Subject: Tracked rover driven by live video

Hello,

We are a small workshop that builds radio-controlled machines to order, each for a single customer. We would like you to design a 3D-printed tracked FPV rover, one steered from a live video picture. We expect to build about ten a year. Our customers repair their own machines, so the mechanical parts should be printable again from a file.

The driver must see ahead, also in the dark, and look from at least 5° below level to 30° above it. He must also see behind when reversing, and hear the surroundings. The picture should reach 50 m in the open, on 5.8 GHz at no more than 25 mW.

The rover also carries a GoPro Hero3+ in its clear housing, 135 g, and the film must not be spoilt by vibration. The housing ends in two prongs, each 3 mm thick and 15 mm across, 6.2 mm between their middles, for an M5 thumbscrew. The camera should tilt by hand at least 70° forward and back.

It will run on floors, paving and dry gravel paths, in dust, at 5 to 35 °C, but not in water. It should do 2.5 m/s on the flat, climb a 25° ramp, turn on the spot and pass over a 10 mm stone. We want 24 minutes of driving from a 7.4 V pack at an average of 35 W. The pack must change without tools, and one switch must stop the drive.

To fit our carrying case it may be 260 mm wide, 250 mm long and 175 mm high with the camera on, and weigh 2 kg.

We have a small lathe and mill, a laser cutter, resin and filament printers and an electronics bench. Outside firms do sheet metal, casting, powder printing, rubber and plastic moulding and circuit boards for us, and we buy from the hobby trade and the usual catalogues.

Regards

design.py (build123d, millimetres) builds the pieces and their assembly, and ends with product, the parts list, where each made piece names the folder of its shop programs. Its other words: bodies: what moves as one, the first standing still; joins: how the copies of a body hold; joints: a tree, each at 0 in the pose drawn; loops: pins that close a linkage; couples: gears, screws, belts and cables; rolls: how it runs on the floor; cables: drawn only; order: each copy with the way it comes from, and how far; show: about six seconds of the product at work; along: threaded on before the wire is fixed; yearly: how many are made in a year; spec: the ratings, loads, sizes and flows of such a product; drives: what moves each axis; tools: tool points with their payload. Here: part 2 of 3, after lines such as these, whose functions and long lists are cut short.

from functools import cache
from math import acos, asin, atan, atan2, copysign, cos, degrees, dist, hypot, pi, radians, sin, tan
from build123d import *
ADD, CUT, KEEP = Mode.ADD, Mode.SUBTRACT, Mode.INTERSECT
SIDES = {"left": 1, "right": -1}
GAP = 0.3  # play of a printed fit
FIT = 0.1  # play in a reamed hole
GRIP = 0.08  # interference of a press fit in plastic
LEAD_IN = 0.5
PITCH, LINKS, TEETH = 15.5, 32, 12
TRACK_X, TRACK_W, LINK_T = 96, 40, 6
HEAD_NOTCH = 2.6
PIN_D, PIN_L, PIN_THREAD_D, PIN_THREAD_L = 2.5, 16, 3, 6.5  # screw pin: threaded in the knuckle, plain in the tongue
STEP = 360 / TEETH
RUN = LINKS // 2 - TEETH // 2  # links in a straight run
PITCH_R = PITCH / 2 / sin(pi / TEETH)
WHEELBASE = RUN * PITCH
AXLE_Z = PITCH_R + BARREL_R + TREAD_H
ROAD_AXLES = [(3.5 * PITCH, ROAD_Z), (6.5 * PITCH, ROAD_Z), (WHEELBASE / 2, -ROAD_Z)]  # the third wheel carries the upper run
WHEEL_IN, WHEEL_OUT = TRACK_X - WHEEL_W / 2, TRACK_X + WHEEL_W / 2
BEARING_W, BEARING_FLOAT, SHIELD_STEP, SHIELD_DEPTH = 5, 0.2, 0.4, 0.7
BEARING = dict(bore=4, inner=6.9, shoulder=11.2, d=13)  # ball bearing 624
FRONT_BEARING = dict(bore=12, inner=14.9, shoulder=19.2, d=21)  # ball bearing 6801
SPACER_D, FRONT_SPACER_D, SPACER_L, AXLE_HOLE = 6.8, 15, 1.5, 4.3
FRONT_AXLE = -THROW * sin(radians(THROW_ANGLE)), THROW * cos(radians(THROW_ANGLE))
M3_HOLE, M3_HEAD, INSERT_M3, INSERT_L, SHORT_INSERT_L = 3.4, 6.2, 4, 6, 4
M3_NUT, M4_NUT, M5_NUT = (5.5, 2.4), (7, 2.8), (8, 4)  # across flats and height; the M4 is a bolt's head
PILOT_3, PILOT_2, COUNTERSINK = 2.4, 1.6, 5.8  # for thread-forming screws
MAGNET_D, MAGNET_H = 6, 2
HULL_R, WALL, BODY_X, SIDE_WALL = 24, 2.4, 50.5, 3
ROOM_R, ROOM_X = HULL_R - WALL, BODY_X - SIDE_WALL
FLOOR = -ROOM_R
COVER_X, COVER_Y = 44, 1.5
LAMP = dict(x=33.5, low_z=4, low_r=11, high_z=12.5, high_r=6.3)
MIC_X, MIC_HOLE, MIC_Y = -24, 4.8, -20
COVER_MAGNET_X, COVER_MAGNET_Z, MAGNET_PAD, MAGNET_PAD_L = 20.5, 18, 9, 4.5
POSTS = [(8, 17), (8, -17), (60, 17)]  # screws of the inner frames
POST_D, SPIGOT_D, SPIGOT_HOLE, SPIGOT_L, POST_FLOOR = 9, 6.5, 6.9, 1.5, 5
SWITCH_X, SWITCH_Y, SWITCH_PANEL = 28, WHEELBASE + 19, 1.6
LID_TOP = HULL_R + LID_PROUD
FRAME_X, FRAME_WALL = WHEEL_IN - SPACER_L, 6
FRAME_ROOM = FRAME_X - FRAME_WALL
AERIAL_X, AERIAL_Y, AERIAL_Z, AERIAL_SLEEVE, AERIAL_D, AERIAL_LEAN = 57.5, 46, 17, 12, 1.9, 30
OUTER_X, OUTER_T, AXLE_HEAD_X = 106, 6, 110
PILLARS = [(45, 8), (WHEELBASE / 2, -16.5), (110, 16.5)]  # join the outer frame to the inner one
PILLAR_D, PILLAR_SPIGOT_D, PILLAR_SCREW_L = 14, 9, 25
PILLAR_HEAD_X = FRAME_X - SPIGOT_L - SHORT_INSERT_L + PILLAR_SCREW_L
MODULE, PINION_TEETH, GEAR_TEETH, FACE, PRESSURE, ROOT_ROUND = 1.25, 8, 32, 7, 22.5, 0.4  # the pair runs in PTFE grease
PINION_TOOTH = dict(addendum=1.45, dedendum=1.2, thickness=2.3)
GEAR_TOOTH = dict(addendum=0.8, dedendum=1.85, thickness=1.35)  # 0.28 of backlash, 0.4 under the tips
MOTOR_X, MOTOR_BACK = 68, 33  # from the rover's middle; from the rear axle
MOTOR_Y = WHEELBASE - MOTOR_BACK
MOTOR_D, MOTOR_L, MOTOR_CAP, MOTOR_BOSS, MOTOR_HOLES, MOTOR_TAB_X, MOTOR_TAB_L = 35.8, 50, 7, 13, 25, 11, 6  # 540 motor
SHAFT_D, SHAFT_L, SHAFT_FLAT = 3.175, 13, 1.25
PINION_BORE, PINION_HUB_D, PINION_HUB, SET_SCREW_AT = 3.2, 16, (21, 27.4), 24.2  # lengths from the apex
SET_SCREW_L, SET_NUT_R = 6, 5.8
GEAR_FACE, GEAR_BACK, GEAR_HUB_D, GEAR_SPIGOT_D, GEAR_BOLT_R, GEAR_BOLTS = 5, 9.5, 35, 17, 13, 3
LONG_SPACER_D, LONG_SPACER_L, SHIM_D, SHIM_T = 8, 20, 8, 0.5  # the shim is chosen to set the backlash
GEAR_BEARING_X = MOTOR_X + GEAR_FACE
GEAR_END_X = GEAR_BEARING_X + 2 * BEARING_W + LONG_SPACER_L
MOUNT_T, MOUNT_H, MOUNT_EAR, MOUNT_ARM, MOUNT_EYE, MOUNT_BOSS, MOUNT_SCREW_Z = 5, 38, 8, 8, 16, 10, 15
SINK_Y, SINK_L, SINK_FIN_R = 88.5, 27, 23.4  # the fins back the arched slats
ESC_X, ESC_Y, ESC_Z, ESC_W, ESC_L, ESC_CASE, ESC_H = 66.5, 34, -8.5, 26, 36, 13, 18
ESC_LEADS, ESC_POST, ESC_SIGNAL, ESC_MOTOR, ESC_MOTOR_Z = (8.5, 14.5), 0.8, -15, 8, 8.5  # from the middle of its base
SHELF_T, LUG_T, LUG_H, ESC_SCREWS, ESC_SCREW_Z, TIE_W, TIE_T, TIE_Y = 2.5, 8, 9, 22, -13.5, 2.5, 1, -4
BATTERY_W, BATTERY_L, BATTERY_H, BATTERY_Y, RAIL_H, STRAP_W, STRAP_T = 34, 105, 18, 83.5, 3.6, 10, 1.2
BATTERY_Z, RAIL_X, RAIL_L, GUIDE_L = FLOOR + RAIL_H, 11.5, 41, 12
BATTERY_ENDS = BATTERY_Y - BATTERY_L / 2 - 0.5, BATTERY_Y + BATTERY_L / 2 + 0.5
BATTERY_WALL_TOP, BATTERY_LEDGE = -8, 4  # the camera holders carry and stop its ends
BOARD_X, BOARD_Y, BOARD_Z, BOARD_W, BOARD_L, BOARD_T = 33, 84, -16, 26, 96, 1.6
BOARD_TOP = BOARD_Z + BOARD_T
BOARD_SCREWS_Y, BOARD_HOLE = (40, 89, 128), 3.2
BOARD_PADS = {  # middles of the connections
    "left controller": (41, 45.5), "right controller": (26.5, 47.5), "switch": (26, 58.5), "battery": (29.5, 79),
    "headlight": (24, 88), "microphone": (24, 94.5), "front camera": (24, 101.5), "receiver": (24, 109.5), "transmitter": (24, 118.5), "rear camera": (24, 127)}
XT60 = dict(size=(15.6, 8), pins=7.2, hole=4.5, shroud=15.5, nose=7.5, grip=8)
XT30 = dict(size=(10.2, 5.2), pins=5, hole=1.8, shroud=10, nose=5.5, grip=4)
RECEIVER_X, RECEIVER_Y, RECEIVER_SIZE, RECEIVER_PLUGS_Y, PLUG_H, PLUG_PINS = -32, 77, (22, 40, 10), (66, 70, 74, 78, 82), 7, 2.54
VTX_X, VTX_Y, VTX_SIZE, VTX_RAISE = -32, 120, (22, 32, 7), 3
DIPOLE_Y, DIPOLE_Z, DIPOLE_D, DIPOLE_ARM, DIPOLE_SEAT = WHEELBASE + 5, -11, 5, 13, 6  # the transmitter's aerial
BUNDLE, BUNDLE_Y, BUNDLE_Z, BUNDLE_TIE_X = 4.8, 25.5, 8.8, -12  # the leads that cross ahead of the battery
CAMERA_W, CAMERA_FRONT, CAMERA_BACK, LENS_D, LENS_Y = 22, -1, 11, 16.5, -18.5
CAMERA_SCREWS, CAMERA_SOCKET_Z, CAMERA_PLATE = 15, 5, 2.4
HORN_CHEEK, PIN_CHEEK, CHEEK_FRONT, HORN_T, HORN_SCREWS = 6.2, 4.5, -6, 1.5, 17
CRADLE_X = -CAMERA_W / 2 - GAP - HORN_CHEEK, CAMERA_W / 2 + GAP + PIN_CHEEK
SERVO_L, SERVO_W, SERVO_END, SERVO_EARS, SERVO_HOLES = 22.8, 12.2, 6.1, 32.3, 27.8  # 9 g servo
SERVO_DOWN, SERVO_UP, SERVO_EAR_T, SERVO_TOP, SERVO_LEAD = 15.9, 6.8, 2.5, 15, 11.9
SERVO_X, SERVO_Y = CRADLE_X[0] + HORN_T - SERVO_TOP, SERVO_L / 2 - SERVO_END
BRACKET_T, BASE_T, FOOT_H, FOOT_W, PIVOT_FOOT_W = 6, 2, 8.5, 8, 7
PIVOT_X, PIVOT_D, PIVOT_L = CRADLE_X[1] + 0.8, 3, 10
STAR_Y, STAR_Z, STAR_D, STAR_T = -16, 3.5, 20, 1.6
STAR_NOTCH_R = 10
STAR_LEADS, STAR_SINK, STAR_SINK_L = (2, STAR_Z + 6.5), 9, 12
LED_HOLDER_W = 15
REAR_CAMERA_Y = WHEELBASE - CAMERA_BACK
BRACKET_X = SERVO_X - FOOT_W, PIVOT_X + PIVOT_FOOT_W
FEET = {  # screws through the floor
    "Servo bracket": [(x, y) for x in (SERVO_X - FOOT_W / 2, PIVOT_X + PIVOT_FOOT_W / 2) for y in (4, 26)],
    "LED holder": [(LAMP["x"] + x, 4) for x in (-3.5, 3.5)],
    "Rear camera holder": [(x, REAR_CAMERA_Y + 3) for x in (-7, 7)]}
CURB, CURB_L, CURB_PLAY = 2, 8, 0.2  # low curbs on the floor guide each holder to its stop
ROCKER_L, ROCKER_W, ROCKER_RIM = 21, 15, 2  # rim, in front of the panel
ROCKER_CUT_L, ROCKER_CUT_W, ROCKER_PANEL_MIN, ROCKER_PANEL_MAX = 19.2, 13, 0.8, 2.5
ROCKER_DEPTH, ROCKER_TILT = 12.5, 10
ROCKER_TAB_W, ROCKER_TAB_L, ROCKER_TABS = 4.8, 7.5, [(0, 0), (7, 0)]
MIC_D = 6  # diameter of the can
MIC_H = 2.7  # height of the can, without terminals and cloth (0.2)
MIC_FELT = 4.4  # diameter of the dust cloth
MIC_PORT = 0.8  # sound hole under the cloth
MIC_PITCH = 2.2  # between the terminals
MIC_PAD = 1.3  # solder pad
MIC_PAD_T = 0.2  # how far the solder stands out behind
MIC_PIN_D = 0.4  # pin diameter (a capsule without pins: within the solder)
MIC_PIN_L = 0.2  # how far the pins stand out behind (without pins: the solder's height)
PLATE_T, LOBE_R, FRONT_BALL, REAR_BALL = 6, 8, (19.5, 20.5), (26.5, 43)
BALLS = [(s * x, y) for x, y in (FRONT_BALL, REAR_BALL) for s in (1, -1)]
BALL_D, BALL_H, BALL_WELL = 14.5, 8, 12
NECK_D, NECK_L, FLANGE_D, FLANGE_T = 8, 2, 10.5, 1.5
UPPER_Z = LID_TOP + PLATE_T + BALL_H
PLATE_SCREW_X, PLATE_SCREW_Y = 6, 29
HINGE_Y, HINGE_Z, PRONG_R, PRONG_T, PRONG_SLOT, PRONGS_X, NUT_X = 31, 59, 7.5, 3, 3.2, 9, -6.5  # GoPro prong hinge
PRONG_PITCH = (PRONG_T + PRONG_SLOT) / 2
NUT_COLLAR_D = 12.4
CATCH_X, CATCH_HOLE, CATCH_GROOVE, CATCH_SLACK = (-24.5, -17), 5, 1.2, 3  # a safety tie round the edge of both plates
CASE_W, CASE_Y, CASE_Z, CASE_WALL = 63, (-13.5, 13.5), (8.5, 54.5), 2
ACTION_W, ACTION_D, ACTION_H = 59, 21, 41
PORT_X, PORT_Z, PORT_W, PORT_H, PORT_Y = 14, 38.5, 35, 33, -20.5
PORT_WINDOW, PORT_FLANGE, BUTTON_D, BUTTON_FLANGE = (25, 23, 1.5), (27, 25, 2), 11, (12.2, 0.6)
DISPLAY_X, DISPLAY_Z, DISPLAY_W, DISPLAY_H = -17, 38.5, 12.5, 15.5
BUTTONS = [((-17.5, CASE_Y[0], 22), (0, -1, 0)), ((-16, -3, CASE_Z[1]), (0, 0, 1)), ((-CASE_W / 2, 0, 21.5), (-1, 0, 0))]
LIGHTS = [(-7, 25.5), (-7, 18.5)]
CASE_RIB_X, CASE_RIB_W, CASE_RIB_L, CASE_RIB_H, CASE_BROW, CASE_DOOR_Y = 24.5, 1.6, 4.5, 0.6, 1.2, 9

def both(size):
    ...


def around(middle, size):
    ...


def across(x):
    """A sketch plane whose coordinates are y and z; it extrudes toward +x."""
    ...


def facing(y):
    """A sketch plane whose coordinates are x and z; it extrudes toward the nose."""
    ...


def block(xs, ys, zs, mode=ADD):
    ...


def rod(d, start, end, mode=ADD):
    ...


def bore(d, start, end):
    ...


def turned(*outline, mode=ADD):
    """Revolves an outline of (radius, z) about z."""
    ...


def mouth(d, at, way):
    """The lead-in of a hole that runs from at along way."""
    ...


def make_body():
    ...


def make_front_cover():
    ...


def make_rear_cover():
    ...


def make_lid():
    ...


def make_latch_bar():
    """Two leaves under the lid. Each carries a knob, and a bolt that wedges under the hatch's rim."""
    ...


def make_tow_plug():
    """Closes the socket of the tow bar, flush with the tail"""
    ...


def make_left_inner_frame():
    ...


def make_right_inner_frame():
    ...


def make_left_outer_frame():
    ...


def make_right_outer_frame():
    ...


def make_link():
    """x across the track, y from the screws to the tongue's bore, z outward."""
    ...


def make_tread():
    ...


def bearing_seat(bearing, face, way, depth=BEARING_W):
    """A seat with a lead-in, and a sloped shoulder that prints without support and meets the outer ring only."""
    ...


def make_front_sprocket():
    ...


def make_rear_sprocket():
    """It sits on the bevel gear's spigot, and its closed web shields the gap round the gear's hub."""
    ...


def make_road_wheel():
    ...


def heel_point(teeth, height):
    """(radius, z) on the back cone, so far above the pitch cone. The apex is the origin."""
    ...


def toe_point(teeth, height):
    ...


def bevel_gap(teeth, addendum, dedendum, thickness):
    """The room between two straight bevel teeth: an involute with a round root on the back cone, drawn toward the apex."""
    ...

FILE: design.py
def make_pinion():
    """It is pushed home on the shaft's end. A set screw in a trapped steel nut bears on the shaft's flat."""
    tip, root = PINION_TOOTH["addendum"], -PINION_TOOTH["dedendum"] - 0.1
    toe, heel, shaft_end = toe_point(PINION_TEETH, root), heel_point(PINION_TEETH, root), MOTOR_BACK - SHAFT_L
    gap = bevel_gap(PINION_TEETH, **PINION_TOOTH)
    with BuildPart() as pinion:
        turned((0, toe[1]), toe, toe_point(PINION_TEETH, tip), heel_point(PINION_TEETH, tip), heel, (0, heel[1]))
        with PolarLocations(0, PINION_TEETH, start_angle=180 / PINION_TEETH):
            add(gap, mode=CUT)
        turned((0, heel[1] - 0.2), (heel[0] - 0.1, heel[1] - 0.2), (heel[0] + 0.6, PINION_HUB[0]), (PINION_HUB_D / 2, PINION_HUB[0]),
               (PINION_HUB_D / 2, PINION_HUB[1]), (0, PINION_HUB[1]))
        bore(PINION_BORE, (0, 0, shaft_end), (0, 0, PINION_HUB[1]))
        bore(2, (0, 0, shaft_end - 1.2), (0, 0, shaft_end))  # for the drill's point
        mouth(PINION_BORE, (0, 0, PINION_HUB[1]), (0, 0, -1))
        block(both(M3_NUT[0] / 2 + FIT), (SET_NUT_R - M3_NUT[1] - 2 * FIT, SET_NUT_R), (PINION_HUB[0] - GAP, PINION_HUB[1]), CUT)
        bore(M3_HOLE, (0, 1, SET_SCREW_AT), (0, PINION_HUB_D, SET_SCREW_AT))
    return pinion.part


def make_bevel_gear():
    """It holds both bearings of the rear axle. The outer one has float, so that the axle's clamp passes through the inner rings only."""
    tip, root = GEAR_TOOTH["addendum"], -GEAR_TOOTH["dedendum"]
    heel, hub_end, end = heel_point(GEAR_TEETH, root - 0.3), WHEEL_IN - MOTOR_X, GEAR_END_X - MOTOR_X
    spigot = GEAR_SPIGOT_D / 2
    gap = bevel_gap(GEAR_TEETH, **GEAR_TOOTH)
    with BuildPart() as gear:
        turned((0, GEAR_FACE), (toe_point(GEAR_TEETH, root)[0] - 1, GEAR_FACE), toe_point(GEAR_TEETH, root - 0.3), toe_point(GEAR_TEETH, tip),
               heel_point(GEAR_TEETH, tip), heel, (heel[0], GEAR_BACK), (GEAR_HUB_D / 2, GEAR_BACK), (GEAR_HUB_D / 2, hub_end - LEAD_IN), (GEAR_HUB_D / 2 - LEAD_IN, hub_end),
               (spigot, hub_end), (spigot, end - LEAD_IN), (spigot - LEAD_IN, end), (0, end))
        with PolarLocations(0, GEAR_TEETH):
            add(gap, mode=CUT)
        bearing_seat(BEARING, GEAR_FACE, 1)
        bearing_seat(BEARING, end, -1, BEARING_W + BEARING_FLOAT)
        Hole(LONG_SPACER_D / 2 + 0.4)
        for z, way in ((GEAR_FACE + BEARING_W, 1), (end - BEARING_W, -1)):  # room for the drill's point
            bore(BEARING["shoulder"], (0, 0, z), (0, 0, z + way * 2.5))
        with PolarLocations(GEAR_BOLT_R, GEAR_BOLTS):
            with Locations((0, 0, hub_end)):
                Hole(INSERT_M3 / 2, INSERT_L + 2)
    return gear.part


def make_motor_mount():
    """Holds the motor square to the rear axle, which passes through its boss. The origin lies on that axle's line, in the rover's middle."""
    face, back, ear_x = -MOTOR_BACK, MOUNT_T - MOTOR_BACK, FRAME_ROOM - MOUNT_EAR
    seat_r = (MOTOR_BOSS + FIT) / 2
    with BuildPart() as mount:
        block((BODY_X, FRAME_ROOM), (face, back), both(MOUNT_H / 2))
        with BuildSketch(across(BODY_X)):
            Circle(MOUNT_EYE / 2)
            Polygon((back, -MOUNT_H / 2), (0, -MOUNT_EYE / 2), (0, MOUNT_EYE / 2), (back, MOUNT_H / 2), align=None)
        extrude(amount=MOUNT_ARM)
        rod(MOUNT_BOSS, (BODY_X, 0, 0), (GEAR_BEARING_X - BEARING_FLOAT, 0, 0))
        bore(SHIM_D + 2 * FIT, (GEAR_BEARING_X - SHIM_T, 0, 0), (GEAR_BEARING_X, 0, 0))  # holds the shim
        bore(BEARING["bore"] + FIT, (BODY_X, 0, 0), (GEAR_BEARING_X, 0, 0))
        with BuildSketch(facing(face)):  # pointed, so that it prints lying
            with Locations(Location((MOTOR_X, 0), -45)):
                Circle(seat_r)
                Rectangle(seat_r, seat_r, align=(Align.MIN, Align.MIN))
        extrude(amount=-MOUNT_T, mode=CUT)
        for z in both(MOTOR_HOLES / 2):
            bore(M3_HOLE, (MOTOR_X, face, z), (MOTOR_X, back, z))
        for z in both(MOUNT_SCREW_Z):  # ears round the inserts
            with BuildSketch(Plane.XY.offset(z)):
                Polygon((ear_x - MOUNT_EAR + MOUNT_T, back), (FRAME_ROOM, back), (FRAME_ROOM, face + MOUNT_EAR), (ear_x, face + MOUNT_EAR), align=None)
            extrude(amount=MOUNT_EAR / 2, both=True)
            bore(INSERT_M3, (FRAME_ROOM, face + MOUNT_EAR / 2, z), (FRAME_ROOM - INSERT_L - 1, face + MOUNT_EAR / 2, z))
    return mount.part


# ---------------------------------------------------------------- holders

def make_controller_mount():
    """A shelf on the outer wall of an inner frame. The origin lies under the controller's middle."""
    wall = FRAME_ROOM - ESC_X
    with BuildPart() as mount:
        with BuildSketch(facing(ESC_L / 2 - 3)):
            Polygon((-ESC_W / 2, 0), (-ESC_W / 2, -SHELF_T), (wall - LUG_T - 4, -SHELF_T), (wall - LUG_T, -LUG_H), (wall, -LUG_H), (wall, 0), align=None)
        extrude(amount=ESC_L - 6)
        for y in both(TIE_Y):  # the tie's way, for either side
            block((-ESC_W / 2, ESC_W / 2 + TIE_T + 0.4), around(y, TIE_W + 1), (-SHELF_T, -LUG_H), CUT)
            block((ESC_W / 2, ESC_W / 2 + TIE_T + 0.4), around(y, TIE_W + 1), (0, -LUG_H), CUT)
        for y in both(ESC_SCREWS / 2):
            bore(PILOT_3, (wall, y, ESC_SCREW_Z - ESC_Z), (wall - LUG_T + 1, y, ESC_SCREW_Z - ESC_Z))
    return mount.part


def foot_pilots(holder):
    for x, y in FEET[holder]:
        bore(PILOT_3, (x, y, FLOOR), (x, y, FLOOR + FOOT_H))


def camera_holes(y0, y1):
    for x in both(CAMERA_SCREWS / 2):
        bore(2.3, (x, y0, -CAMERA_SOCKET_Z), (x, y1, -CAMERA_SOCKET_Z))
    block(both(4.5), (y0, y1), around(CAMERA_SOCKET_Z, 5), CUT)


def horn_outline(plane, play):
    with BuildSketch(plane) as horn:
        SlotCenterToCenter(HORN_SCREWS, 4 + 2 * play)
        Circle(3.6 + play)
    return horn.sketch


def make_cradle():
    """Carries the front camera between the servo's horn and the pivot pin."""
    back, (horn_x, pin_x) = CAMERA_BACK + CAMERA_PLATE, CRADLE_X
    with BuildPart() as cradle:
        block(CRADLE_X, (CHEEK_FRONT, back), both(CAMERA_W / 2 + 1))
        chamfer(cradle.edges().filter_by(Axis.X), 1.6)
        block(both(CAMERA_W / 2 + GAP), (CHEEK_FRONT, CAMERA_BACK), both(CAMERA_W), CUT)
        camera_holes(CAMERA_BACK, back)
        extrude(horn_outline(Plane(origin=(horn_x, 0, 0), x_dir=(0, 0, 1), z_dir=(1, 0, 0)), GAP / 2), amount=HORN_T, mode=CUT)
        for z in both(HORN_SCREWS / 2):
            bore(PILOT_2, (horn_x, 0, z), (0, 0, z))
        bore(PIVOT_D + GAP, (0, 0, 0), (pin_x, 0, 0))
    return cradle.part


def make_servo_bracket():
    """One frame carries the servo in a fork and the pivot pin in line with it. Its back wall stops the battery."""
    ears, back, toe = around(SERVO_Y, SERVO_EARS + 2), BATTERY_ENDS[0], FLOOR + CURB + GAP
    with BuildPart() as bracket:
        with BuildSketch(across(SERVO_X)):
            Polygon((ears[0], -7), (-GAP, toe), (0, toe), (0, FLOOR), (ears[1], FLOOR), (ears[1], SERVO_W / 2), (ears[0], SERVO_W / 2), align=None)
            with Locations((SERVO_Y, 0)):
                Rectangle(SERVO_L + 2 * GAP, SERVO_W + 2 * GAP, mode=CUT)
            with Locations(*[(y, 0) for y in around(SERVO_Y, SERVO_HOLES)]):
                Circle(PILOT_2 / 2, mode=CUT)
        extrude(amount=-BRACKET_T)
        with BuildSketch(across(PIVOT_X)):
            Circle(5)
            Polygon((-5, 0), (-5, toe + 5), (0, toe), (ears[1], toe), (ears[1], FLOOR + FOOT_H), (3.5, 3.5), align=None)
        extrude(amount=BRACKET_T)
        bore(PIVOT_D + FIT, (PIVOT_X, 0, 0), (BRACKET_X[1], 0, 0))
        block(BRACKET_X, (0, back), (FLOOR, FLOOR + BASE_T))
        for xs in ((BRACKET_X[0], SERVO_X), (PIVOT_X, BRACKET_X[1])):
            block(xs, (0, back), (FLOOR, FLOOR + FOOT_H))
        block(BRACKET_X, (ears[1], back), (FLOOR, BATTERY_WALL_TOP))
        block(both(BATTERY_W / 2), (back, back + BATTERY_LEDGE), (FLOOR, BATTERY_Z))
        foot_pilots("Servo bracket")
    return bracket.part


def make_rear_camera_holder():
    """Its foot also stops the battery."""
    back, width, stop = REAR_CAMERA_Y - CAMERA_PLATE, both(CAMERA_W / 2), BATTERY_ENDS[1]
    with BuildPart() as holder:
        block(width, (back, REAR_CAMERA_Y), (FLOOR, CAMERA_W / 2))
        block(width, (back, REAR_CAMERA_Y + FOOT_W), (FLOOR, FLOOR + FOOT_H))
        block(width, (stop, back), (FLOOR, BATTERY_WALL_TOP))
        block(width, (stop - BATTERY_LEDGE, stop), (FLOOR, BATTERY_Z))
        camera_holes(back, REAR_CAMERA_Y)
        foot_pilots("Rear camera holder")
    return holder.part


def make_led_holder():
    x, face = LAMP["x"], STAR_Y + STAR_T
    end, toe = FEET["LED holder"][-1][1] + FOOT_W / 2, FLOOR + CURB + GAP
    with BuildPart() as holder:
        with BuildSketch(across(x)):
            Polygon((face, 15.4), (face, -12), (-3, toe), (0, toe), (0, FLOOR), (end, FLOOR), (end, FLOOR + FOOT_H),
                    (-6, FLOOR + FOOT_H), (face + 3, -7), (face + 3, 13), (face + 7, 17.5), (face + 2.5, 17.5), align=None)
        extrude(amount=LED_HOLDER_W / 2, both=True)
        for z in around(STAR_Z, 2 * STAR_NOTCH_R):  # fingers in the star's notches
            rod(2.8, (x, face, z), (x, STAR_Y - 0.4, z))
        block(around(x, 2.4), (STAR_Y - 0.4, face), (STAR_Z + STAR_NOTCH_R, 15.4))
        block(around(x, STAR_SINK + 1), (face, face + 3), (STAR_Z - (STAR_SINK + 1) / 2, STAR_LEADS[1] + 1), CUT)  # for the heat sink and the leads
        foot_pilots("LED holder")
    return holder.part


def make_board():
    """Fuses, power switch, 5 V converter, headlight driver and video switch."""
    with BuildPart() as board:
        with BuildSketch():
            Rectangle(BOARD_W, BOARD_L)
            with Locations(*[(0, y - BOARD_Y) for y in BOARD_SCREWS_Y]):
                Circle(BOARD_HOLE / 2, mode=CUT)
            for name, kind, turn in (("battery", XT60, 0), ("left controller", XT30, 90), ("right controller", XT30, 0)):
                with Locations(Location(Vector(BOARD_PADS[name]) - (BOARD_X, BOARD_Y), turn)):
                    with GridLocations(kind["pins"], 1, 2, 1):
                        Circle(kind["hole"] / 2, mode=CUT)
        extrude(amount=BOARD_T)
    return board.part


# ---------------------------------------------------------------- damped mount

def damper_plate(z):
    (front_x, front_y), (rear_x, rear_y) = FRONT_BALL, REAR_BALL
    waist = front_x + LOBE_R / 2
    with BuildSketch(Plane.XY.offset(z)) as plate:
        with Locations((0, front_y)):
            SlotCenterToCenter(2 * front_x, 2 * LOBE_R)
        with Locations((0, rear_y)):
            SlotCenterToCenter(2 * rear_x, 2 * LOBE_R)
        with Locations((0, (front_y + rear_y) / 2)):
            Rectangle(2 * waist, rear_y - front_y)
        fillet(plate.vertices().filter_by(lambda v: abs(abs(v.X) - waist) < 0.01), 2.5)
        with Locations(*BALLS):
            Circle(NECK_D / 2, mode=CUT)
        with Locations((CATCH_X[1] + TIE_T / 2, HINGE_Y)):  # the safety tie passes here
            Circle(CATCH_HOLE / 2, mode=CUT)
    return plate.sketch


def make_lower_plate():
    with BuildPart() as plate:
        extrude(damper_plate(LID_TOP), amount=PLATE_T)
        for x, y in BALLS:
            bore(BALL_WELL, (x, y, LID_TOP), (x, y, LID_TOP + PLATE_T - NECK_L))
        for x in both(PLATE_SCREW_X):
            bore(PILOT_3, (x, PLATE_SCREW_Y, LID_TOP), (x, PLATE_SCREW_Y, LID_TOP + PLATE_T))
        block(CATCH_X, around(HINGE_Y, TIE_W + 1), (LID_TOP, LID_TOP + CATCH_GROOVE), CUT)  # keeps the safety tie off the lid
    return plate.part


def make_upper_plate():
    top = UPPER_Z + PLATE_T
    with BuildPart() as plate:
        extrude(damper_plate(UPPER_Z), amount=PLATE_T)
        for x, y in BALLS:
            bore(BALL_WELL, (x, y, top), (x, y, UPPER_Z + NECK_L))
        with BuildSketch(across(0)):
            with Locations((HINGE_Y, HINGE_Z)):
                Circle(PRONG_R)
                Rectangle(2 * PRONG_R, HINGE_Z - top, align=(Align.CENTER, Align.MAX))
                Circle(2.6, mode=CUT)
        extrude(amount=PRONGS_X, both=True)
        for x in both(PRONG_PITCH):
            block(around(x, PRONG_SLOT), around(HINGE_Y, 2 * PRONG_R), around(HINGE_Z, 2 * PRONG_R + 1), CUT)
        rod(NUT_COLLAR_D, (-PRONGS_X, HINGE_Y, HINGE_Z), (NUT_X - M5_NUT[1], HINGE_Y, HINGE_Z))
        with BuildSketch(across(NUT_X)):  # a DIN 1587 M5 nut is pressed in
            with Locations((HINGE_Y, HINGE_Z)):
                RegularPolygon((M5_NUT[0] - GRIP) / 2, 6, major_radius=False, rotation=90)
        extrude(amount=-M5_NUT[1], mode=CUT)
        mouth(M5_NUT[0], (NUT_X - M5_NUT[1], HINGE_Y, HINGE_Z), (1, 0, 0))
    return plate.part


# ---------------------------------------------------------------- bought: fastenings and bearings

def hex_socket(across_flats, z, depth):
    with BuildSketch(Plane.XY.offset(z)) as socket:
        RegularPolygon(across_flats / 2, 6, major_radius=False)
    extrude(socket.sketch, amount=-depth, mode=CUT)


def make_cap_screw(d, length):  # ISO 4762
    head, key = {2: (3.8, 1.5), 3: (5.5, 2.5), 4: (7, 3)}[d]
    with BuildPart() as screw:
        turned((0, -length), (0.38 * d, -length), (d / 2, 0.12 * d - length), (d / 2, 0), (head / 2, 0), (head / 2, 0.9 * d), (0.45 * head, d), (0, d))
        hex_socket(key, d, 0.55 * d)
    return screw.part


def make_screw_pin():  # the hinge pin of model cars' suspensions
    pin, thread = PIN_D / 2, PIN_THREAD_D / 2
    with BuildPart() as screw:
        turned((0, -PIN_L), (pin - 0.3, -PIN_L), (pin, 0.3 - PIN_L), (pin, -PIN_THREAD_L), (thread, 0.3 - PIN_THREAD_L), (thread, 0), (2.25, 0), (2.25, 2.25), (2, 2.5), (0, 2.5))
        hex_socket(2, 2.5, 1.4)
    return screw.part


def make_hex_bolt(length):  # ISO 4017 M4
    with BuildPart() as bolt:
        with BuildSketch():
            RegularPolygon(M4_NUT[0] / 2, 6, major_radius=False)
        extrude(amount=M4_NUT[1])
        turned((0, -length), (1.52, -length), (2, 0.48 - length), (2, 0), (0, 0))
    return bolt.part


def make_nut():  # ISO 4032 M3
    with BuildPart() as nut:
        with BuildSketch():
            RegularPolygon(M3_NUT[0] / 2, 6, major_radius=False)
        extrude(amount=M3_NUT[1])
        Hole(1.5)
    return nut.part


def make_button_screw(length):  # ISO 7380 M3
    with BuildPart() as screw:
        turned((0, -length), (1.15, -length), (1.5, 0.36 - length), (1.5, 0), (2.85, 0), (2.85, 0.25), (2.6, 0.66), (1.3, 1.65), (0, 1.65))
        hex_socket(2, 1.65, 1.1)
    return screw.part


def cross_recess(size, z):
    for turn in (0, 90):
        with Locations(Location((0, 0, z), (0, 0, turn))):
            Box(size, size / 5, 0.8 * size, mode=CUT)


def make_pan_screw(d, length):  # thread-forming, for plastics
    head, high = {2: (3.6, 1.5), 3: (5.3, 2)}[d]
    with BuildPart() as screw:
        turned((0, -length), (0.38 * d, -length), (d / 2, 0.12 * d - length), (d / 2, 0), (head / 2, 0), (head / 2, 0.58 * high), (head / 3, high), (0, high))
        cross_recess(d, high)
    return screw.part


def make_floor_screw():  # thread-forming, for plastics, countersunk, 3 x 10
    with BuildPart() as screw:
        turned((0, -10), (1.15, -10), (1.5, -9.64), (1.5, -1.4), (2.75, -0.15), (2.75, 0), (0, 0))
        cross_recess(2.6, 0)
    return screw.part


def make_set_screw():  # ISO 4026 M3
    with BuildPart() as screw:
        turned((0, -SET_SCREW_L), (1.15, -SET_SCREW_L), (1.5, 0.36 - SET_SCREW_L), (1.5, 0), (0, 0))
        hex_socket(1.5, 0, 2)
    return screw.part


def make_ring(outside, inside, z0, z1):
    with BuildPart() as ring:
        turned((inside / 2, z0), (outside / 2, z0), (outside / 2, z1), (inside / 2, z1))
    return ring.part


def make_disc(d, height, edge):
    with BuildPart() as disc:
        Cylinder(d / 2, height, align=(Align.CENTER, Align.CENTER, Align.MIN))
        chamfer(disc.edges().filter_by(GeomType.CIRCLE), edge)
    return disc.part


def make_lock_nut():  # ISO 10511 M4
    with BuildPart() as nut:
        with BuildSketch():
            RegularPolygon(3.5, 6, major_radius=False)
        extrude(amount=3.2)
        turned((0, 3.2), (3.3, 3.2), (3.3, 4.5), (2.8, 5), (0, 5))
        Hole(2)
    return nut.part


def make_dome_nut():  # DIN 1587 M5
    with BuildPart() as nut:
        with BuildSketch():
            RegularPolygon(4, 6, major_radius=False)
        extrude(amount=4)
        rod(7.6, (0, 0, 4), (0, 0, 6.2))
        with Locations((0, 0, 6.2)):
            Sphere(3.8, arc_size1=0, align=None)
        bore(5, (0, 0, 0), (0, 0, 7))
    return nut.part


def make_inner_ring(bearing):  # stepped under the shields
    r, step = bearing["inner"] / 2, bearing["inner"] / 2 - SHIELD_STEP
    half = [(bearing["bore"] / 2, 0), (step, 0), (step, SHIELD_DEPTH), (r, SHIELD_DEPTH)]
    with BuildPart() as ring:
        turned(*half, *[(u, BEARING_W - z) for u, z in half[::-1]])
    return ring.part


def make_outer_ring(bearing):  # with its balls and shields
    balls, land, shield_back = bearing["inner"] / 2 + FIT, bearing["shoulder"] / 2 - 0.3, SHIELD_DEPTH - FIT
    half = [(balls, shield_back), (balls - SHIELD_STEP, shield_back), (balls - SHIELD_STEP, 0.3), (land, 0.3), (land, 0), (bearing["d"] / 2, 0)]
    with BuildPart() as ring:
        turned(*half, *[(u, BEARING_W - z) for u, z in half[::-1]])
    return ring.part


def make_shim():
    with BuildPart() as ring:
        with BuildSketch():
            Circle(SHIM_D / 2)
            Circle(BEARING["bore"] / 2 + 0.03, mode=CUT)  # the hole runs a little over the shaft
        extrude(amount=SHIM_T)
    return ring.part


def make_long_spacer():
    with BuildPart() as sleeve:
        rod(LONG_SPACER_D, (0, 0, 0), (0, 0, LONG_SPACER_L))
        chamfer(sleeve.edges().filter_by(GeomType.CIRCLE), 0.2)
        Hole(AXLE_HOLE / 2)
        chamfer(sleeve.edges().filter_by(GeomType.CIRCLE).sort_by(SortBy.RADIUS)[:2], 0.15)
    return sleeve.part


# ---------------------------------------------------------------- bought: drive and electrics

def make_motor():
    """Its face lies on z = 0, its screw holes along x."""
    with BuildPart() as motor:
        rod(MOTOR_D, (0, 0, MOTOR_CAP - MOTOR_L), (0, 0, 0))
        fillet(motor.edges().group_by(Axis.Z)[-1], 0.9)
        rod(MOTOR_D - 1, (0, 0, -MOTOR_L), (0, 0, MOTOR_CAP - MOTOR_L))
        rod(MOTOR_BOSS, (0, 0, -MOTOR_L - 3), (0, 0, 4.5))
        bore(SHAFT_D + 0.04, (0, 0, -MOTOR_L), (0, 0, 4.5))
        for y in both(MOTOR_TAB_X):
            block(both(2), around(y, 0.6), (-MOTOR_L - MOTOR_TAB_L, -MOTOR_L))
        for y in both(MOTOR_D / 2):  # cooling windows
            block(both(6), around(y, 5), (-MOTOR_L + MOTOR_CAP + 1, -MOTOR_L + MOTOR_CAP + 6), CUT)
        for x in both(MOTOR_HOLES / 2):
            bore(3, (x, 0, 0), (x, 0, -4.5))
    return motor.part


def make_motor_shaft():
    with BuildPart() as shaft:
        rod(SHAFT_D, (0, 0, 0.2 - MOTOR_L), (0, 0, SHAFT_L))
        chamfer(shaft.edges().group_by(Axis.Z)[-1], 0.2)
        block((SHAFT_FLAT, SHAFT_D), both(SHAFT_D), (5, SHAFT_L), CUT)
    return shaft.part


def make_heat_sink():
    """A sprung aluminium clip with fins toward +x."""
    wrap = radians(102)
    with BuildPart() as sink:
        with BuildSketch():
            Circle(MOTOR_D / 2 + 0.7)
            with PolarLocations((MOTOR_D / 2 + SINK_FIN_R) / 2, 7, start_angle=-33, angular_range=77):
                Rectangle(SINK_FIN_R - MOTOR_D / 2, 0.7)
            Circle(MOTOR_D / 2, mode=CUT)
            Polygon((0, 0), (MOTOR_D * cos(wrap), MOTOR_D * sin(wrap)), (-MOTOR_D, MOTOR_D), (-MOTOR_D, -MOTOR_D),
                    (MOTOR_D * cos(wrap), -MOTOR_D * sin(wrap)), align=None, mode=CUT)
        extrude(amount=SINK_L)
    return sink.part


def make_controller():
    with BuildPart() as esc:
        block(both(ESC_W / 2), both(ESC_L / 2), (0, ESC_CASE))
        fillet(esc.edges().filter_by(Axis.Z), 2)
        with Locations(*[(0, TIE_Y + y, (ESC_CASE + ESC_H) / 2) for y in (-7.5, -5, -2.5, 2.5, 5, 7.5)]):
            Box(ESC_W - 4, 1, ESC_H - ESC_CASE)
        for y in ESC_LEADS:
            rod(3.6, (0, y, ESC_CASE), (0, y, ESC_CASE + ESC_POST))
    return esc.part


def band(xs, zs, width, thickness):
    """A strap drawn tight round a rectangle."""
    with BuildSketch(facing(0)) as loop:
        with Locations((sum(xs) / 2, sum(zs) / 2)):
            RectangleRounded(xs[1] - xs[0] + 2 * thickness, zs[1] - zs[0] + 2 * thickness, thickness)
            Rectangle(xs[1] - xs[0], zs[1] - zs[0], mode=CUT)
    extrude(loop.sketch, amount=width / 2, both=True)


def make_cable_tie():
    with BuildPart() as tie:
        band(both(ESC_W / 2), (-SHELF_T, ESC_CASE), TIE_W, TIE_T)
        block(both(2.5), both(1.9), (ESC_CASE, ESC_CASE + 3.6))
    return tie.part


def make_lead_tie():
    with BuildPart() as tie:
        band(both(BUNDLE / 2), both(BUNDLE / 2), TIE_W, TIE_T)
        block(both(2.5), both(1.9), (-BUNDLE / 2 - 3.6, -BUNDLE / 2))
    return tie.part


def make_battery():
    with BuildPart() as battery:
        block(both(BATTERY_W / 2), both(BATTERY_L / 2), (0, BATTERY_H))
        fillet(battery.edges(), 1.5)
    return battery.part


def make_battery_strap():
    with BuildPart() as strap:
        band(both(BATTERY_W / 2), (-RAIL_H / 2, BATTERY_H), STRAP_W, STRAP_T)
    return strap.part


def xt_outline(kind, z, inset):
    width, depth = kind["size"]
    with BuildSketch(Plane.XY.offset(z)) as outline:
        Rectangle(width - 2 * inset, depth - 2 * inset)
        chamfer(outline.vertices().group_by(Axis.X)[0], 0.3 * depth - 0.6 * inset)  # the key
    return outline.sketch


def make_xt_male(kind, way):
    """The half with the shroud. Its mouth lies on z = 0 and its body toward way."""
    with BuildPart() as male:
        extrude(xt_outline(kind, 0, 0), amount=way * kind["shroud"])
        extrude(xt_outline(kind, 0, kind["size"][1] / 8), amount=way * kind["nose"], mode=CUT)
    return male.part


def make_xt_female(kind, way):
    """The half with the nose. Its shoulder lies on z = 0 and its grip toward way."""
    with BuildPart() as female:
        extrude(xt_outline(kind, 0, 0), amount=way * kind["grip"])
        extrude(xt_outline(kind, 0, kind["size"][1] / 8 - GRIP / 2), amount=-way * kind["nose"])
    return female.part


def make_receiver():
    w, l, h = RECEIVER_SIZE
    with BuildPart() as receiver:
        block(both(w / 2), both(l / 2), (0, h))
        fillet(receiver.edges().filter_by(Axis.Z), 2)
        for y in RECEIVER_PLUGS_Y:
            extrude(plug_outline(Plane(origin=(0, y - RECEIVER_Y, h))), amount=-PLUG_H, mode=CUT)
    return receiver.part


def plug_outline(plane, grip=0):
    with BuildSketch(plane) as outline:
        Rectangle(7.8 + grip, 2.6 + grip)
        chamfer(outline.vertices().group_by(Axis.Y)[0], 0.6)  # the key
    return outline.sketch


def make_servo_plug():
    with BuildPart() as plug:
        extrude(plug_outline(Plane.XY, GRIP), amount=PLUG_H, both=True)
    return plug.part


def make_transmitter():
    w, l, h = VTX_SIZE
    with BuildPart() as vtx:
        block(both(w / 2), both(l / 2), (0, h - 3))
        with Locations((0, 3, h - 1.5)):
            with GridLocations(3, 1, 7, 1):
                Box(1, l - 10, 3)
        block(both(7), (-l / 2, 4.5 - l / 2), (h - 3, h))  # socket
        rod(3, (0, l / 2, 2), (0, l / 2 + 3, 2))  # aerial socket
    return vtx.part


def make_video_aerial():
    """A sleeve dipole in shrink tube; its lead leaves at z = 0."""
    with BuildPart() as aerial:
        turned((0, 0), (DIPOLE_D / 2, 0), (DIPOLE_D / 2, DIPOLE_ARM), (1.2, DIPOLE_ARM + 1.5), (1.2, 2 * DIPOLE_ARM + 1), (0, 2 * DIPOLE_ARM + 1))
    return aerial.part

def make_switch():
    """The panel's face lies on z = 0."""
    with BuildPart() as housing:
        with Locations((0, 0, ROCKER_RIM / 2)):
            Box(ROCKER_L, ROCKER_W, ROCKER_RIM)
        fillet(housing.edges().filter_by(Axis.Z), 1)
        chamfer(housing.faces().sort_by(Axis.Z)[-1].edges(), 0.5)
        with Locations((0, 0, -ROCKER_DEPTH / 2)):
            Box(ROCKER_CUT_L - 0.3, ROCKER_CUT_W - 0.3, ROCKER_DEPTH)
        with BuildSketch(Plane.XZ):  # snap wedges at both ends; their slopes take every panel thickness
            end = ROCKER_CUT_L / 2 - 0.2
            Polygon((end, -ROCKER_PANEL_MIN), (end + 0.75, -ROCKER_PANEL_MAX - 0.4), (end, -ROCKER_DEPTH * 0.65), align=None)
            mirror(about=Plane.YZ)
        extrude(amount=ROCKER_CUT_W * 0.22, both=True)
        with Locations((0, 0, -2.5 - ROCKER_L / 10)):  # well for the rocker
            Box(ROCKER_CUT_L - 2.3, ROCKER_CUT_W - 1.7, ROCKER_L, align=(Align.CENTER, Align.CENTER, Align.MIN), mode=CUT)
        with Locations(Location((0, 0, ROCKER_RIM / 2), (90, 0, 0))):
            Cylinder(0.65, ROCKER_CUT_W - 0.8, mode=CUT)  # the rocker's pivots snap in here
        with Locations(*[(x, y, -ROCKER_DEPTH - ROCKER_TAB_L / 2) for x, y in ROCKER_TABS]):
            Box(0.8, ROCKER_TAB_W, ROCKER_TAB_L)
        with Locations(*[Location((x, y, -ROCKER_DEPTH - ROCKER_TAB_L * 0.6), (0, 90, 0)) for x, y in ROCKER_TABS]):
            Cylinder(ROCKER_TAB_W / 7, 2, mode=CUT)
    return housing.part


def make_rocker():
    r, slope = ROCKER_CUT_L / 2 - 1.3, tan(radians(ROCKER_TILT))
    top = ROCKER_RIM / 2 + 0.3  # height of the V's bottom above the pivot
    with BuildPart() as level:
        with BuildSketch(Plane.XZ):
            Circle(r)
            Polygon((0, top), (r, top + r * slope), (r, -2), (-r, -2), (-r, top + r * slope), align=None, mode=KEEP)
        extrude(amount=ROCKER_CUT_W / 2 - 1, both=True)
        with Locations(Location((0, 0, 0), (90, 0, 0))):
            Cylinder(0.6, ROCKER_CUT_W - 0.9)
    with BuildPart() as rocker:
        with Locations(Location((0, 0, ROCKER_RIM / 2), (0, -ROCKER_TILT, 0))):
            add(level.part)
    return rocker.part


def make_servo():
    """The ears' underside lies on z = 0, the long end toward +x."""
    with BuildPart() as servo:
        block(around(SERVO_Y, SERVO_L), both(SERVO_W / 2), (-SERVO_DOWN, SERVO_UP))
        fillet(servo.edges().filter_by(Axis.Z), 0.6)
        with BuildSketch():
            with Locations((SERVO_Y, 0)):
                RectangleRounded(SERVO_EARS, SERVO_W, 1)
                with GridLocations(SERVO_HOLES, 1, 2, 1):
                    Circle(1.05, mode=CUT)
        extrude(amount=SERVO_EAR_T)
        rod(11.6, (0, 0, SERVO_UP), (0, 0, SERVO_UP + 4))
        rod(5.6, (6.6, 0, SERVO_UP), (6.6, 0, SERVO_UP + 4))
        bore(4.9, (0, 0, SERVO_UP), (0, 0, SERVO_UP + 4))
    return servo.part


def make_servo_horn():
    with BuildPart() as horn:
        rod(4.8, (0, 0, SERVO_UP + 0.1), (0, 0, SERVO_TOP))
        rod(7, (0, 0, SERVO_UP + 4.2), (0, 0, SERVO_TOP))
        extrude(horn_outline(Plane(origin=(0, 0, SERVO_TOP), x_dir=(0, 1, 0)), 0), amount=-HORN_T)
        for y in both(HORN_SCREWS / 2):
            bore(2.1, (0, y, SERVO_TOP), (0, y, SERVO_TOP - HORN_T))
    return horn.part


# ---------------------------------------------------------------- bought: what shows in the nose and on the deck

def make_aerial():
    """A whisker that leaves its sleeve and leans toward -x."""
    knee, whisker, lean = AERIAL_SLEEVE + 1, 20, radians(AERIAL_LEAN)
    with BuildPart() as aerial:
        with BuildLine(Plane.XZ):
            FilletPolyline((0, 0), (0, knee), (-whisker * sin(lean), knee + whisker * cos(lean)), radius=3)
        with BuildSketch():
            Circle(0.45)
        sweep()
    return aerial.part


def make_camera():
    """It looks toward -y; the origin lies on its tilt axis."""
    with BuildPart() as camera:
        block(both(CAMERA_W / 2), (CAMERA_FRONT, CAMERA_BACK), both(CAMERA_W / 2))
        fillet(camera.edges().filter_by(Axis.Y), 2)
        rod(16, (0, CAMERA_FRONT, 0), (0, CAMERA_FRONT - 3, 0))
        rod(12, (0, CAMERA_FRONT, 0), (0, LENS_Y, 0))  # M12 lens
        rod(15, (0, CAMERA_FRONT - 4, 0), (0, CAMERA_FRONT - 6, 0))
        rod(LENS_D, (0, LENS_Y + 6, 0), (0, LENS_Y, 0))
        chamfer(camera.edges().group_by(Axis.Y)[0], 0.4)
        bore(LENS_D - 3, (0, LENS_Y, 0), (0, LENS_Y + 2, 0))
        for x in both(CAMERA_SCREWS / 2):
            bore(2, (x, CAMERA_BACK, -CAMERA_SOCKET_Z), (x, CAMERA_BACK - 5, -CAMERA_SOCKET_Z))
    return camera.part


def make_lens(d, edge, crown):
    with BuildPart() as lens:
        with BuildSketch(Plane.XZ):
            with BuildLine():
                Polyline((0, crown), (0, 0), (d / 2, 0), (d / 2, edge))
                TangentArc((0, crown), (d / 2, edge), tangent=(1, 0))
            make_face()
        revolve(axis=Axis.Z)
    return lens.part


def make_mic_can():
    with BuildPart() as can:
        Cylinder(MIC_D / 2, MIC_H, align=(Align.CENTER, Align.CENTER, Align.MIN))
        fillet(can.edges().group_by(Axis.Z)[-1], 0.25)
        fillet(can.edges().group_by(Axis.Z)[0], 0.15)  # the edge is rolled over the board
        Cylinder(MIC_D / 2 - 0.6, 0.2, align=(Align.CENTER, Align.CENTER, Align.MIN), mode=Mode.SUBTRACT)
        with Locations((0, 0, 0.2)):
            Cylinder(MIC_D / 2 - 0.2, MIC_H - 0.4, align=(Align.CENTER, Align.CENTER, Align.MIN), mode=Mode.SUBTRACT)
        with Locations((0, 0, MIC_H)):
            Cylinder(MIC_PORT / 2, 1, mode=Mode.SUBTRACT)
    return can.part


def make_mic_cloth():
    with BuildPart() as cloth:
        with Locations((0, 0, MIC_H)):
            Cylinder(MIC_FELT / 2, 0.2, align=(Align.CENTER, Align.CENTER, Align.MIN))
    return cloth.part


def make_mic_board():
    with BuildPart() as board:
        with Locations((0, 0, 0.2)):
            Cylinder(MIC_D / 2 - 0.2, 0.4, align=(Align.CENTER, Align.CENTER, Align.MIN))
    return board.part


def make_mic_terminals():
    with BuildPart() as terminals:
        with Locations((-MIC_PITCH / 2, 0, 0.2), (MIC_PITCH / 2, 0, 0.2)):
            Cylinder(MIC_PAD / 2, MIC_PAD_T + 0.2, align=(Align.CENTER, Align.CENTER, Align.MAX))
            Cylinder(MIC_PIN_D / 2, MIC_PIN_L + 0.2, align=(Align.CENTER, Align.CENTER, Align.MAX))
        with Locations((MIC_PITCH / 2, 0, 0.2)):  # the track that joins ground to the can
            Box(MIC_D / 2 - 0.6 - MIC_PITCH / 2, MIC_PAD / 2, 0.05, align=(Align.MIN, Align.CENTER, Align.MAX))
    return terminals.part


def make_led_star():
    with BuildPart() as star:
        with BuildSketch():
            RegularPolygon(STAR_D / 2, 6, major_radius=False, rotation=30)
            Circle(STAR_D / 2 + 0.7, mode=KEEP)
            with PolarLocations(STAR_NOTCH_R, 6, start_angle=30):
                Circle(1.6, mode=CUT)
        extrude(amount=STAR_T)
        rod(8, (0, 0, STAR_T), (0, 0, STAR_T + 2.2))
    return star.part


def make_led_sink():
    with BuildPart() as sink:
        block(both(STAR_SINK / 2), both(STAR_SINK / 2), (-STAR_SINK_L, 0))
        with Locations((0, 0, -STAR_SINK_L / 2 - 1)):
            with GridLocations(2.1, 1, 4, 1):
                Box(1.4, STAR_SINK, STAR_SINK_L - 2, mode=CUT)
    return sink.part


def make_led_pad():
    with BuildPart() as pad:
        with BuildSketch():
            RectangleRounded(3, 4.6, 0.4)
        extrude(amount=0.2)
    return pad.part


def make_led_leg():
    """One of the emitter's two leads, soldered on its pad."""
    with BuildPart() as leg:
        with BuildSketch(Plane.XZ):
            Polygon((4, 0.2), (8.2, 0.2), (8.2, 0.7), (5.6, 0.7), (5, 1.4), (4, 1.4), align=None)
        extrude(amount=0.7, both=True)
    return leg.part


# ---------------------------------------------------------------- bought: dampers and action camera

def make_damper():
    seat = FLANGE_D / 2 + 0.5
    with BuildPart() as damper:
        with BuildSketch(Plane.XZ):
            with BuildLine():
                ends = [(seat, BALL_H / 2), (NECK_D / 2, BALL_H / 2), (NECK_D / 2, BALL_H / 2 + NECK_L), (FLANGE_D / 2, BALL_H / 2 + NECK_L),
                        (FLANGE_D / 2 - 0.8, BALL_H / 2 + NECK_L + FLANGE_T), (2.6, BALL_H / 2 + NECK_L + FLANGE_T), (2.6, BALL_H / 2 - 1.4)]
                for s in (1, -1):
                    Polyline(*[(r, s * z) for r, z in ends])
                ThreePointArc(ends[0], (BALL_D / 2, 0), (seat, -BALL_H / 2))
                ThreePointArc(ends[-1], (BALL_D / 2 - 2, 0), (ends[-1][0], -ends[-1][1]))
            make_face()
        revolve(axis=Axis.Z)
    return damper.part


def make_safety_tie():
    """It holds to the lower damper plate and stands slack over the upper one."""
    top = UPPER_Z + PLATE_T + CATCH_SLACK
    with BuildPart() as tie:
        band(CATCH_X, (LID_TOP + CATCH_GROOVE, top), TIE_W, TIE_T)
        block(around(sum(CATCH_X) / 2, 5), both(1.9), (top, top + 3.6))
    return tie.part


def make_thumbscrew():
    """Its shoulder lies on z = 0; one of its three wings points to +x."""
    with BuildPart() as screw:
        with BuildSketch(Plane.XZ):
            with BuildLine():
                Polyline((5.2, 0.8), (5.2, 0), (2.5, 0), (2.5, -20.5), (2, -21), (0, -21), (0, 24), (8.8, 24), (9.6, 23))
                ThreePointArc((9.6, 23), (7.8, 18.8), (5, 14.5))
                ThreePointArc((5, 14.5), (4, 8), (5.2, 0.8))
            make_face()
        revolve(axis=Axis.Z)
        with BuildSketch(Plane.XY.offset(14.5)):
            with PolarLocations(15.4, 3, start_angle=60):
                Circle(10)
        extrude(amount=10, mode=CUT)
    return screw.part


def rounded_face(y, x, z, w, h, r):
    with BuildSketch(facing(y)) as face:
        with Locations((x, z)):
            RectangleRounded(w, h, r)
    return face.sketch


CASE_MID, ACTION_FRONT = sum(CASE_Z) / 2, CASE_Y[0] + CASE_WALL


def make_action_camera():
    with BuildPart() as camera:
        extrude(rounded_face(ACTION_FRONT, 0, CASE_MID, ACTION_W, ACTION_H, 2.5), amount=-ACTION_D)
        extrude(rounded_face(ACTION_FRONT, DISPLAY_X, DISPLAY_Z, DISPLAY_W, DISPLAY_H, 1), amount=-0.6, mode=CUT)
        for x, z in LIGHTS:
            bore(5, (x, ACTION_FRONT, z), (x, ACTION_FRONT + 0.6, z))
    return camera.part


def make_action_display():
    with BuildPart() as display:
        extrude(rounded_face(ACTION_FRONT + 0.1, DISPLAY_X, DISPLAY_Z, DISPLAY_W, DISPLAY_H, 1), amount=-0.5)
    return display.part


def port_seat(mode):
    for outline, depth in ((PORT_WINDOW, CASE_WALL), (PORT_FLANGE, 0.8)):
        extrude(rounded_face(ACTION_FRONT, PORT_X, PORT_Z, *outline), amount=depth, mode=mode)


def latch_barb(mode):
    block(both(20), (CASE_Y[1] - 1, CASE_Y[1]), (CASE_Z[1] - 9, CASE_Z[1] - 7), mode)


def make_case_button():
    with BuildPart() as button:
        add(make_lens(BUTTON_D, 3.6, 4.4))
        rod(BUTTON_FLANGE[0], (0, 0, 0), (0, 0, BUTTON_FLANGE[1]))
    return button.part


def make_case():
    with BuildPart() as case:
        extrude(rounded_face(CASE_Y[1], 0, CASE_MID, CASE_W, CASE_Z[1] - CASE_Z[0], 5), amount=CASE_Y[1] - CASE_Y[0])
        fillet(case.edges().group_by(Axis.Y)[0] + case.edges().group_by(Axis.Y)[-1], 1.5)
        with BuildSketch(facing(CASE_DOOR_Y)):  # seam of the back door
            with Locations((0, CASE_MID)):
                RectangleRounded(CASE_W + 1, CASE_Z[1] - CASE_Z[0] + 1, 5)
                RectangleRounded(CASE_W - 0.8, CASE_Z[1] - CASE_Z[0] - 0.8, 4.6, mode=CUT)
        extrude(amount=0.5, mode=CUT)
        extrude(rounded_face(CASE_Y[0], PORT_X, PORT_Z + CASE_BROW, PORT_W - 1, PORT_H, 6), amount=-4)  # brow over the lens
        for x, z, way in ((-CASE_RIB_X, CASE_Z[1], -1), (-CASE_RIB_X, CASE_Z[0], 1), (CASE_RIB_X, CASE_Z[0], 1)):
            block(around(x, CASE_RIB_W), (CASE_Y[0] - CASE_RIB_H, CASE_Y[0] + CASE_RIB_L), (z - way * CASE_RIB_H, z + way * CASE_RIB_L))
        for start, way in BUTTONS:
            rod(13.6, start, Vector(start) + Vector(way) * 2)
            bore(BUTTON_D, start, Vector(start) + Vector(way) * 2)
            bore(BUTTON_FLANGE[0], start, Vector(start) + Vector(way) * BUTTON_FLANGE[1])
        extrude(rounded_face(ACTION_FRONT, 0, CASE_MID, ACTION_W, ACTION_H, 2.5), amount=-ACTION_D, mode=CUT)
        port_seat(CUT)
        latch_barb(CUT)
        for x in both(PRONG_PITCH):
            with BuildSketch(across(x)):
                Circle(PRONG_R)
                Rectangle(2 * PRONG_R, CASE_Z[0], align=(Align.CENTER, Align.MIN))
                Circle(2.6, mode=CUT)
            extrude(amount=PRONG_T / 2, both=True)
    return case.part


def make_lens_port():
    """The black frame on the case, and the lens barrel within it."""
    floor = PORT_Y + 4
    with BuildPart() as port:
        extrude(rounded_face(CASE_Y[0], PORT_X, PORT_Z, PORT_W, PORT_H, 6), amount=CASE_Y[0] - PORT_Y)
        chamfer(port.edges().group_by(Axis.Y)[0], 0.8)
        extrude(rounded_face(PORT_Y, PORT_X, PORT_Z, PORT_W - 4, PORT_H - 4, 4), amount=-0.6, mode=CUT)
        extrude(rounded_face(PORT_Y, PORT_X, PORT_Z, *PORT_WINDOW), amount=PORT_Y - floor, mode=CUT)
        port_seat(ADD)
        rod(21.5, (PORT_X, floor, PORT_Z), (PORT_X, floor - 1.5, PORT_Z))
        rod(18, (PORT_X, floor, PORT_Z), (PORT_X, floor - 2.5, PORT_Z))
        bore(13.5, (PORT_X, floor, PORT_Z), (PORT_X, floor - 2.5, PORT_Z))
    return port.part


def make_case_latch():
    top = CASE_Z[1]
    with BuildPart() as latch:
        with BuildSketch(Plane.XY.offset(top)):
            Polygon((-8, -9), (26.5, -9), (26.5, CASE_Y[1] + 2), (-25, CASE_Y[1] + 2), (-25, 8), (-8, 8), align=None)
        extrude(amount=3.5)
        block((-25, -8), (8, CASE_Y[1] + 2), (top, top + 5))
        chamfer(latch.edges().group_by(Axis.Z)[-1], 0.6)
        block((-25, 26.5), (CASE_Y[1], CASE_Y[1] + 2), (top - 9, top))  # hook over the back door
        latch_barb(ADD)
    return latch.part


# ---------------------------------------------------------------- places

HULL = Pos(0, 0, AXLE_Z)
HINGE = HULL * Pos(0, HINGE_Y, HINGE_Z)
X, Y, Z = Vector(1, 0, 0), Vector(0, 1, 0), Vector(0, 0, 1)


def point(x, y, z):
    return [x, y, z + AXLE_Z]


def aimed(origin, way, x_way=None):
    """A place in the hull whose z points along way."""
    return HULL * Plane(origin=origin, z_dir=way, x_dir=x_way or (X if abs(Vector(way).Z) else Z)).location


def outward(s, x, y, z):
    return aimed((s * x, y, z), X * s)


def inward(s, x, y, z):
    return aimed((s * x, y, z), X * -s)


def gear_bolts(s, x):
    return [outward(s, x, WHEELBASE, 0) * place for place in PolarLocations(GEAR_BOLT_R, GEAR_BOLTS).local_locations]


def pin_at(k):
    """(y, z) of a track's k-th hinge, counted forward from the top of the rear sprocket."""
    half, along = divmod(k % LINKS, LINKS // 2)
    turn = radians(STEP * max(along - RUN, 0))
    y, z = WHEELBASE / 2 - PITCH * min(along, RUN) - PITCH_R * sin(turn), PITCH_R * cos(turn)
    return (WHEELBASE / 2 - y, -z) if half else (WHEELBASE / 2 + y, z)


def heading(k):
    """How far link k has turned about x, from the upper run on. A fraction of k is a link on its way to the next place."""
    laps, along = divmod(k, LINKS // 2)
    dip = lambda part: degrees(asin(PITCH_R * (1 - cos(radians(STEP * part))) / PITCH))
    if along <= RUN - 1:
        turn = 0
    elif along < RUN:
        turn = dip(along - RUN + 1)
    elif along <= LINKS // 2 - 1:
        turn = STEP * (along - RUN + 0.5)
    else:
        turn = 180 - dip(LINKS // 2 - along)
    return 180 * laps + turn


def link_place(s, k):
    return HULL * Pos(s * TRACK_X, *pin_at(k)) * Rot(heading(k), 0, 0) * Rot(0, 0, 180)


BOTH = list(SIDES.values())
LINK_PLACES = [link_place(s, k) for s in BOTH for k in range(LINKS)]
WHEEL_SEATS = WHEEL_IN, WHEEL_OUT - BEARING_W
BEARING_PLACES = [outward(s, x, *axle) for s in BOTH for axle in [(WHEELBASE, 0), *ROAD_AXLES]
                  for x in (WHEEL_SEATS if axle in ROAD_AXLES else (GEAR_BEARING_X, GEAR_END_X - BEARING_W))]
FRONT_BEARING_PLACES = [outward(s, x, 0, 0) for s in BOTH for x in WHEEL_SEATS]
NUT_SEATS = [place for s in BOTH for place in (outward(s, AXLE_HEAD_X, *FRONT_AXLE), inward(s, ROOM_X, WHEELBASE, 0))]
MOTOR_PLACES = [aimed((s * MOTOR_X, MOTOR_Y, 0), Y) for s in BOTH]
CAMERA_PLACES = [HULL, HULL * Pos(0, WHEELBASE, 0) * Rot(0, 0, 180)]
SERVO_PLACE = aimed((SERVO_X, 0, 0), X, Y)
STAR_PLACE = aimed((LAMP["x"], STAR_Y + STAR_T, STAR_Z), -Y, X)
AERIAL_PLACES = [aimed((s * AERIAL_X, AERIAL_Y, AERIAL_Z), Z, X * s) for s in BOTH]
MIC_PLACE = aimed((MIC_X, MIC_Y + MIC_H, 0), -Y, X)
SWITCH_PLACE = aimed((SWITCH_X, SWITCH_Y, 0), Y, -X)
XT60_PLACE = aimed((*BOARD_PADS["battery"], BOARD_TOP + XT60["shroud"]), Z, -X)
XT30_PLACES = [aimed((*BOARD_PADS[f"{side} controller"], BOARD_TOP + XT30["grip"]), Z, way) for side, way in zip(SIDES, (Y, -X))]
MAGNET_PLACES = [aimed((x, y, COVER_MAGNET_Z), Y * way) for y, inside in ((COVER_Y, 1), (WHEELBASE - COVER_Y, -1))
                 for way in (inside, -inside) for x in both(COVER_MAGNET_X)]


def copies(piece, places):
    return [place * piece for place in places]


if __name__ == "__main__":
    insert = make_ring(INSERT_M3, 3, -INSERT_L, 0)
    assembly = Compound(children=[
        HULL * make_body(),  # Body-1
        HULL * make_front_cover(),  # Front cover-1
        HULL * make_rear_cover(),  # Rear cover-1
        HULL * make_lid(),  # Lid-1
        HULL * make_latch_bar(),  # Latch bar-1
        HULL * make_tow_plug(),  # Tow plug-1
        *copies(make_disc(MAGNET_D, MAGNET_H, 0.15), MAGNET_PLACES),  # Magnet
        HULL * make_left_inner_frame(),  # Left inner frame-1
        HULL * make_right_inner_frame(),  # Right inner frame-1
        HULL * make_left_outer_frame(),  # Left outer frame-1
        HULL * make_right_outer_frame(),  # Right outer frame-1
        *copies(make_ring(INSERT_M3, 3, -SHORT_INSERT_L, 0), [outward(s, FRAME_X - SPIGOT_L, y, z) for s in BOTH for y, z in PILLARS]),  # Pillar insert
        *copies(make_cap_screw(3, PILLAR_SCREW_L), [outward(s, PILLAR_HEAD_X, y, z) for s in BOTH for y, z in PILLARS]),  # Pillar screw
        *copies(insert, [outward(s, BODY_X - SPIGOT_L - GAP, y, z) for s in BOTH for y, z in POSTS]),  # Frame insert
        *copies(make_cap_screw(3, 12), [outward(s, BODY_X + POST_FLOOR, y, z) for s in BOTH for y, z in POSTS]),  # Frame screw
        *copies(make_link(), LINK_PLACES),  # Link
        *copies(make_tread(), LINK_PLACES),  # Tread
        *copies(make_screw_pin(), [p * Pos(e * (TRACK_W / 2 - HEAD_NOTCH), 0, 0) * Rot(0, 90 * e, 0) for p in LINK_PLACES for e in (-1, 1)]),  # Track screw
        *copies(make_rear_sprocket(), [outward(s, WHEEL_IN, WHEELBASE, 0) for s in BOTH]),  # Rear sprocket
        *copies(make_front_sprocket(), [outward(s, WHEEL_IN, 0, 0) for s in BOTH]),  # Front sprocket
        *copies(make_road_wheel(), [outward(s, WHEEL_IN, y, z) for s in BOTH for y, z in ROAD_AXLES]),  # Road wheel
        *copies(make_inner_ring(BEARING), BEARING_PLACES),  # Inner ring
        *copies(make_outer_ring(BEARING), BEARING_PLACES),  # Outer ring
        *copies(make_inner_ring(FRONT_BEARING), FRONT_BEARING_PLACES),  # Front inner ring
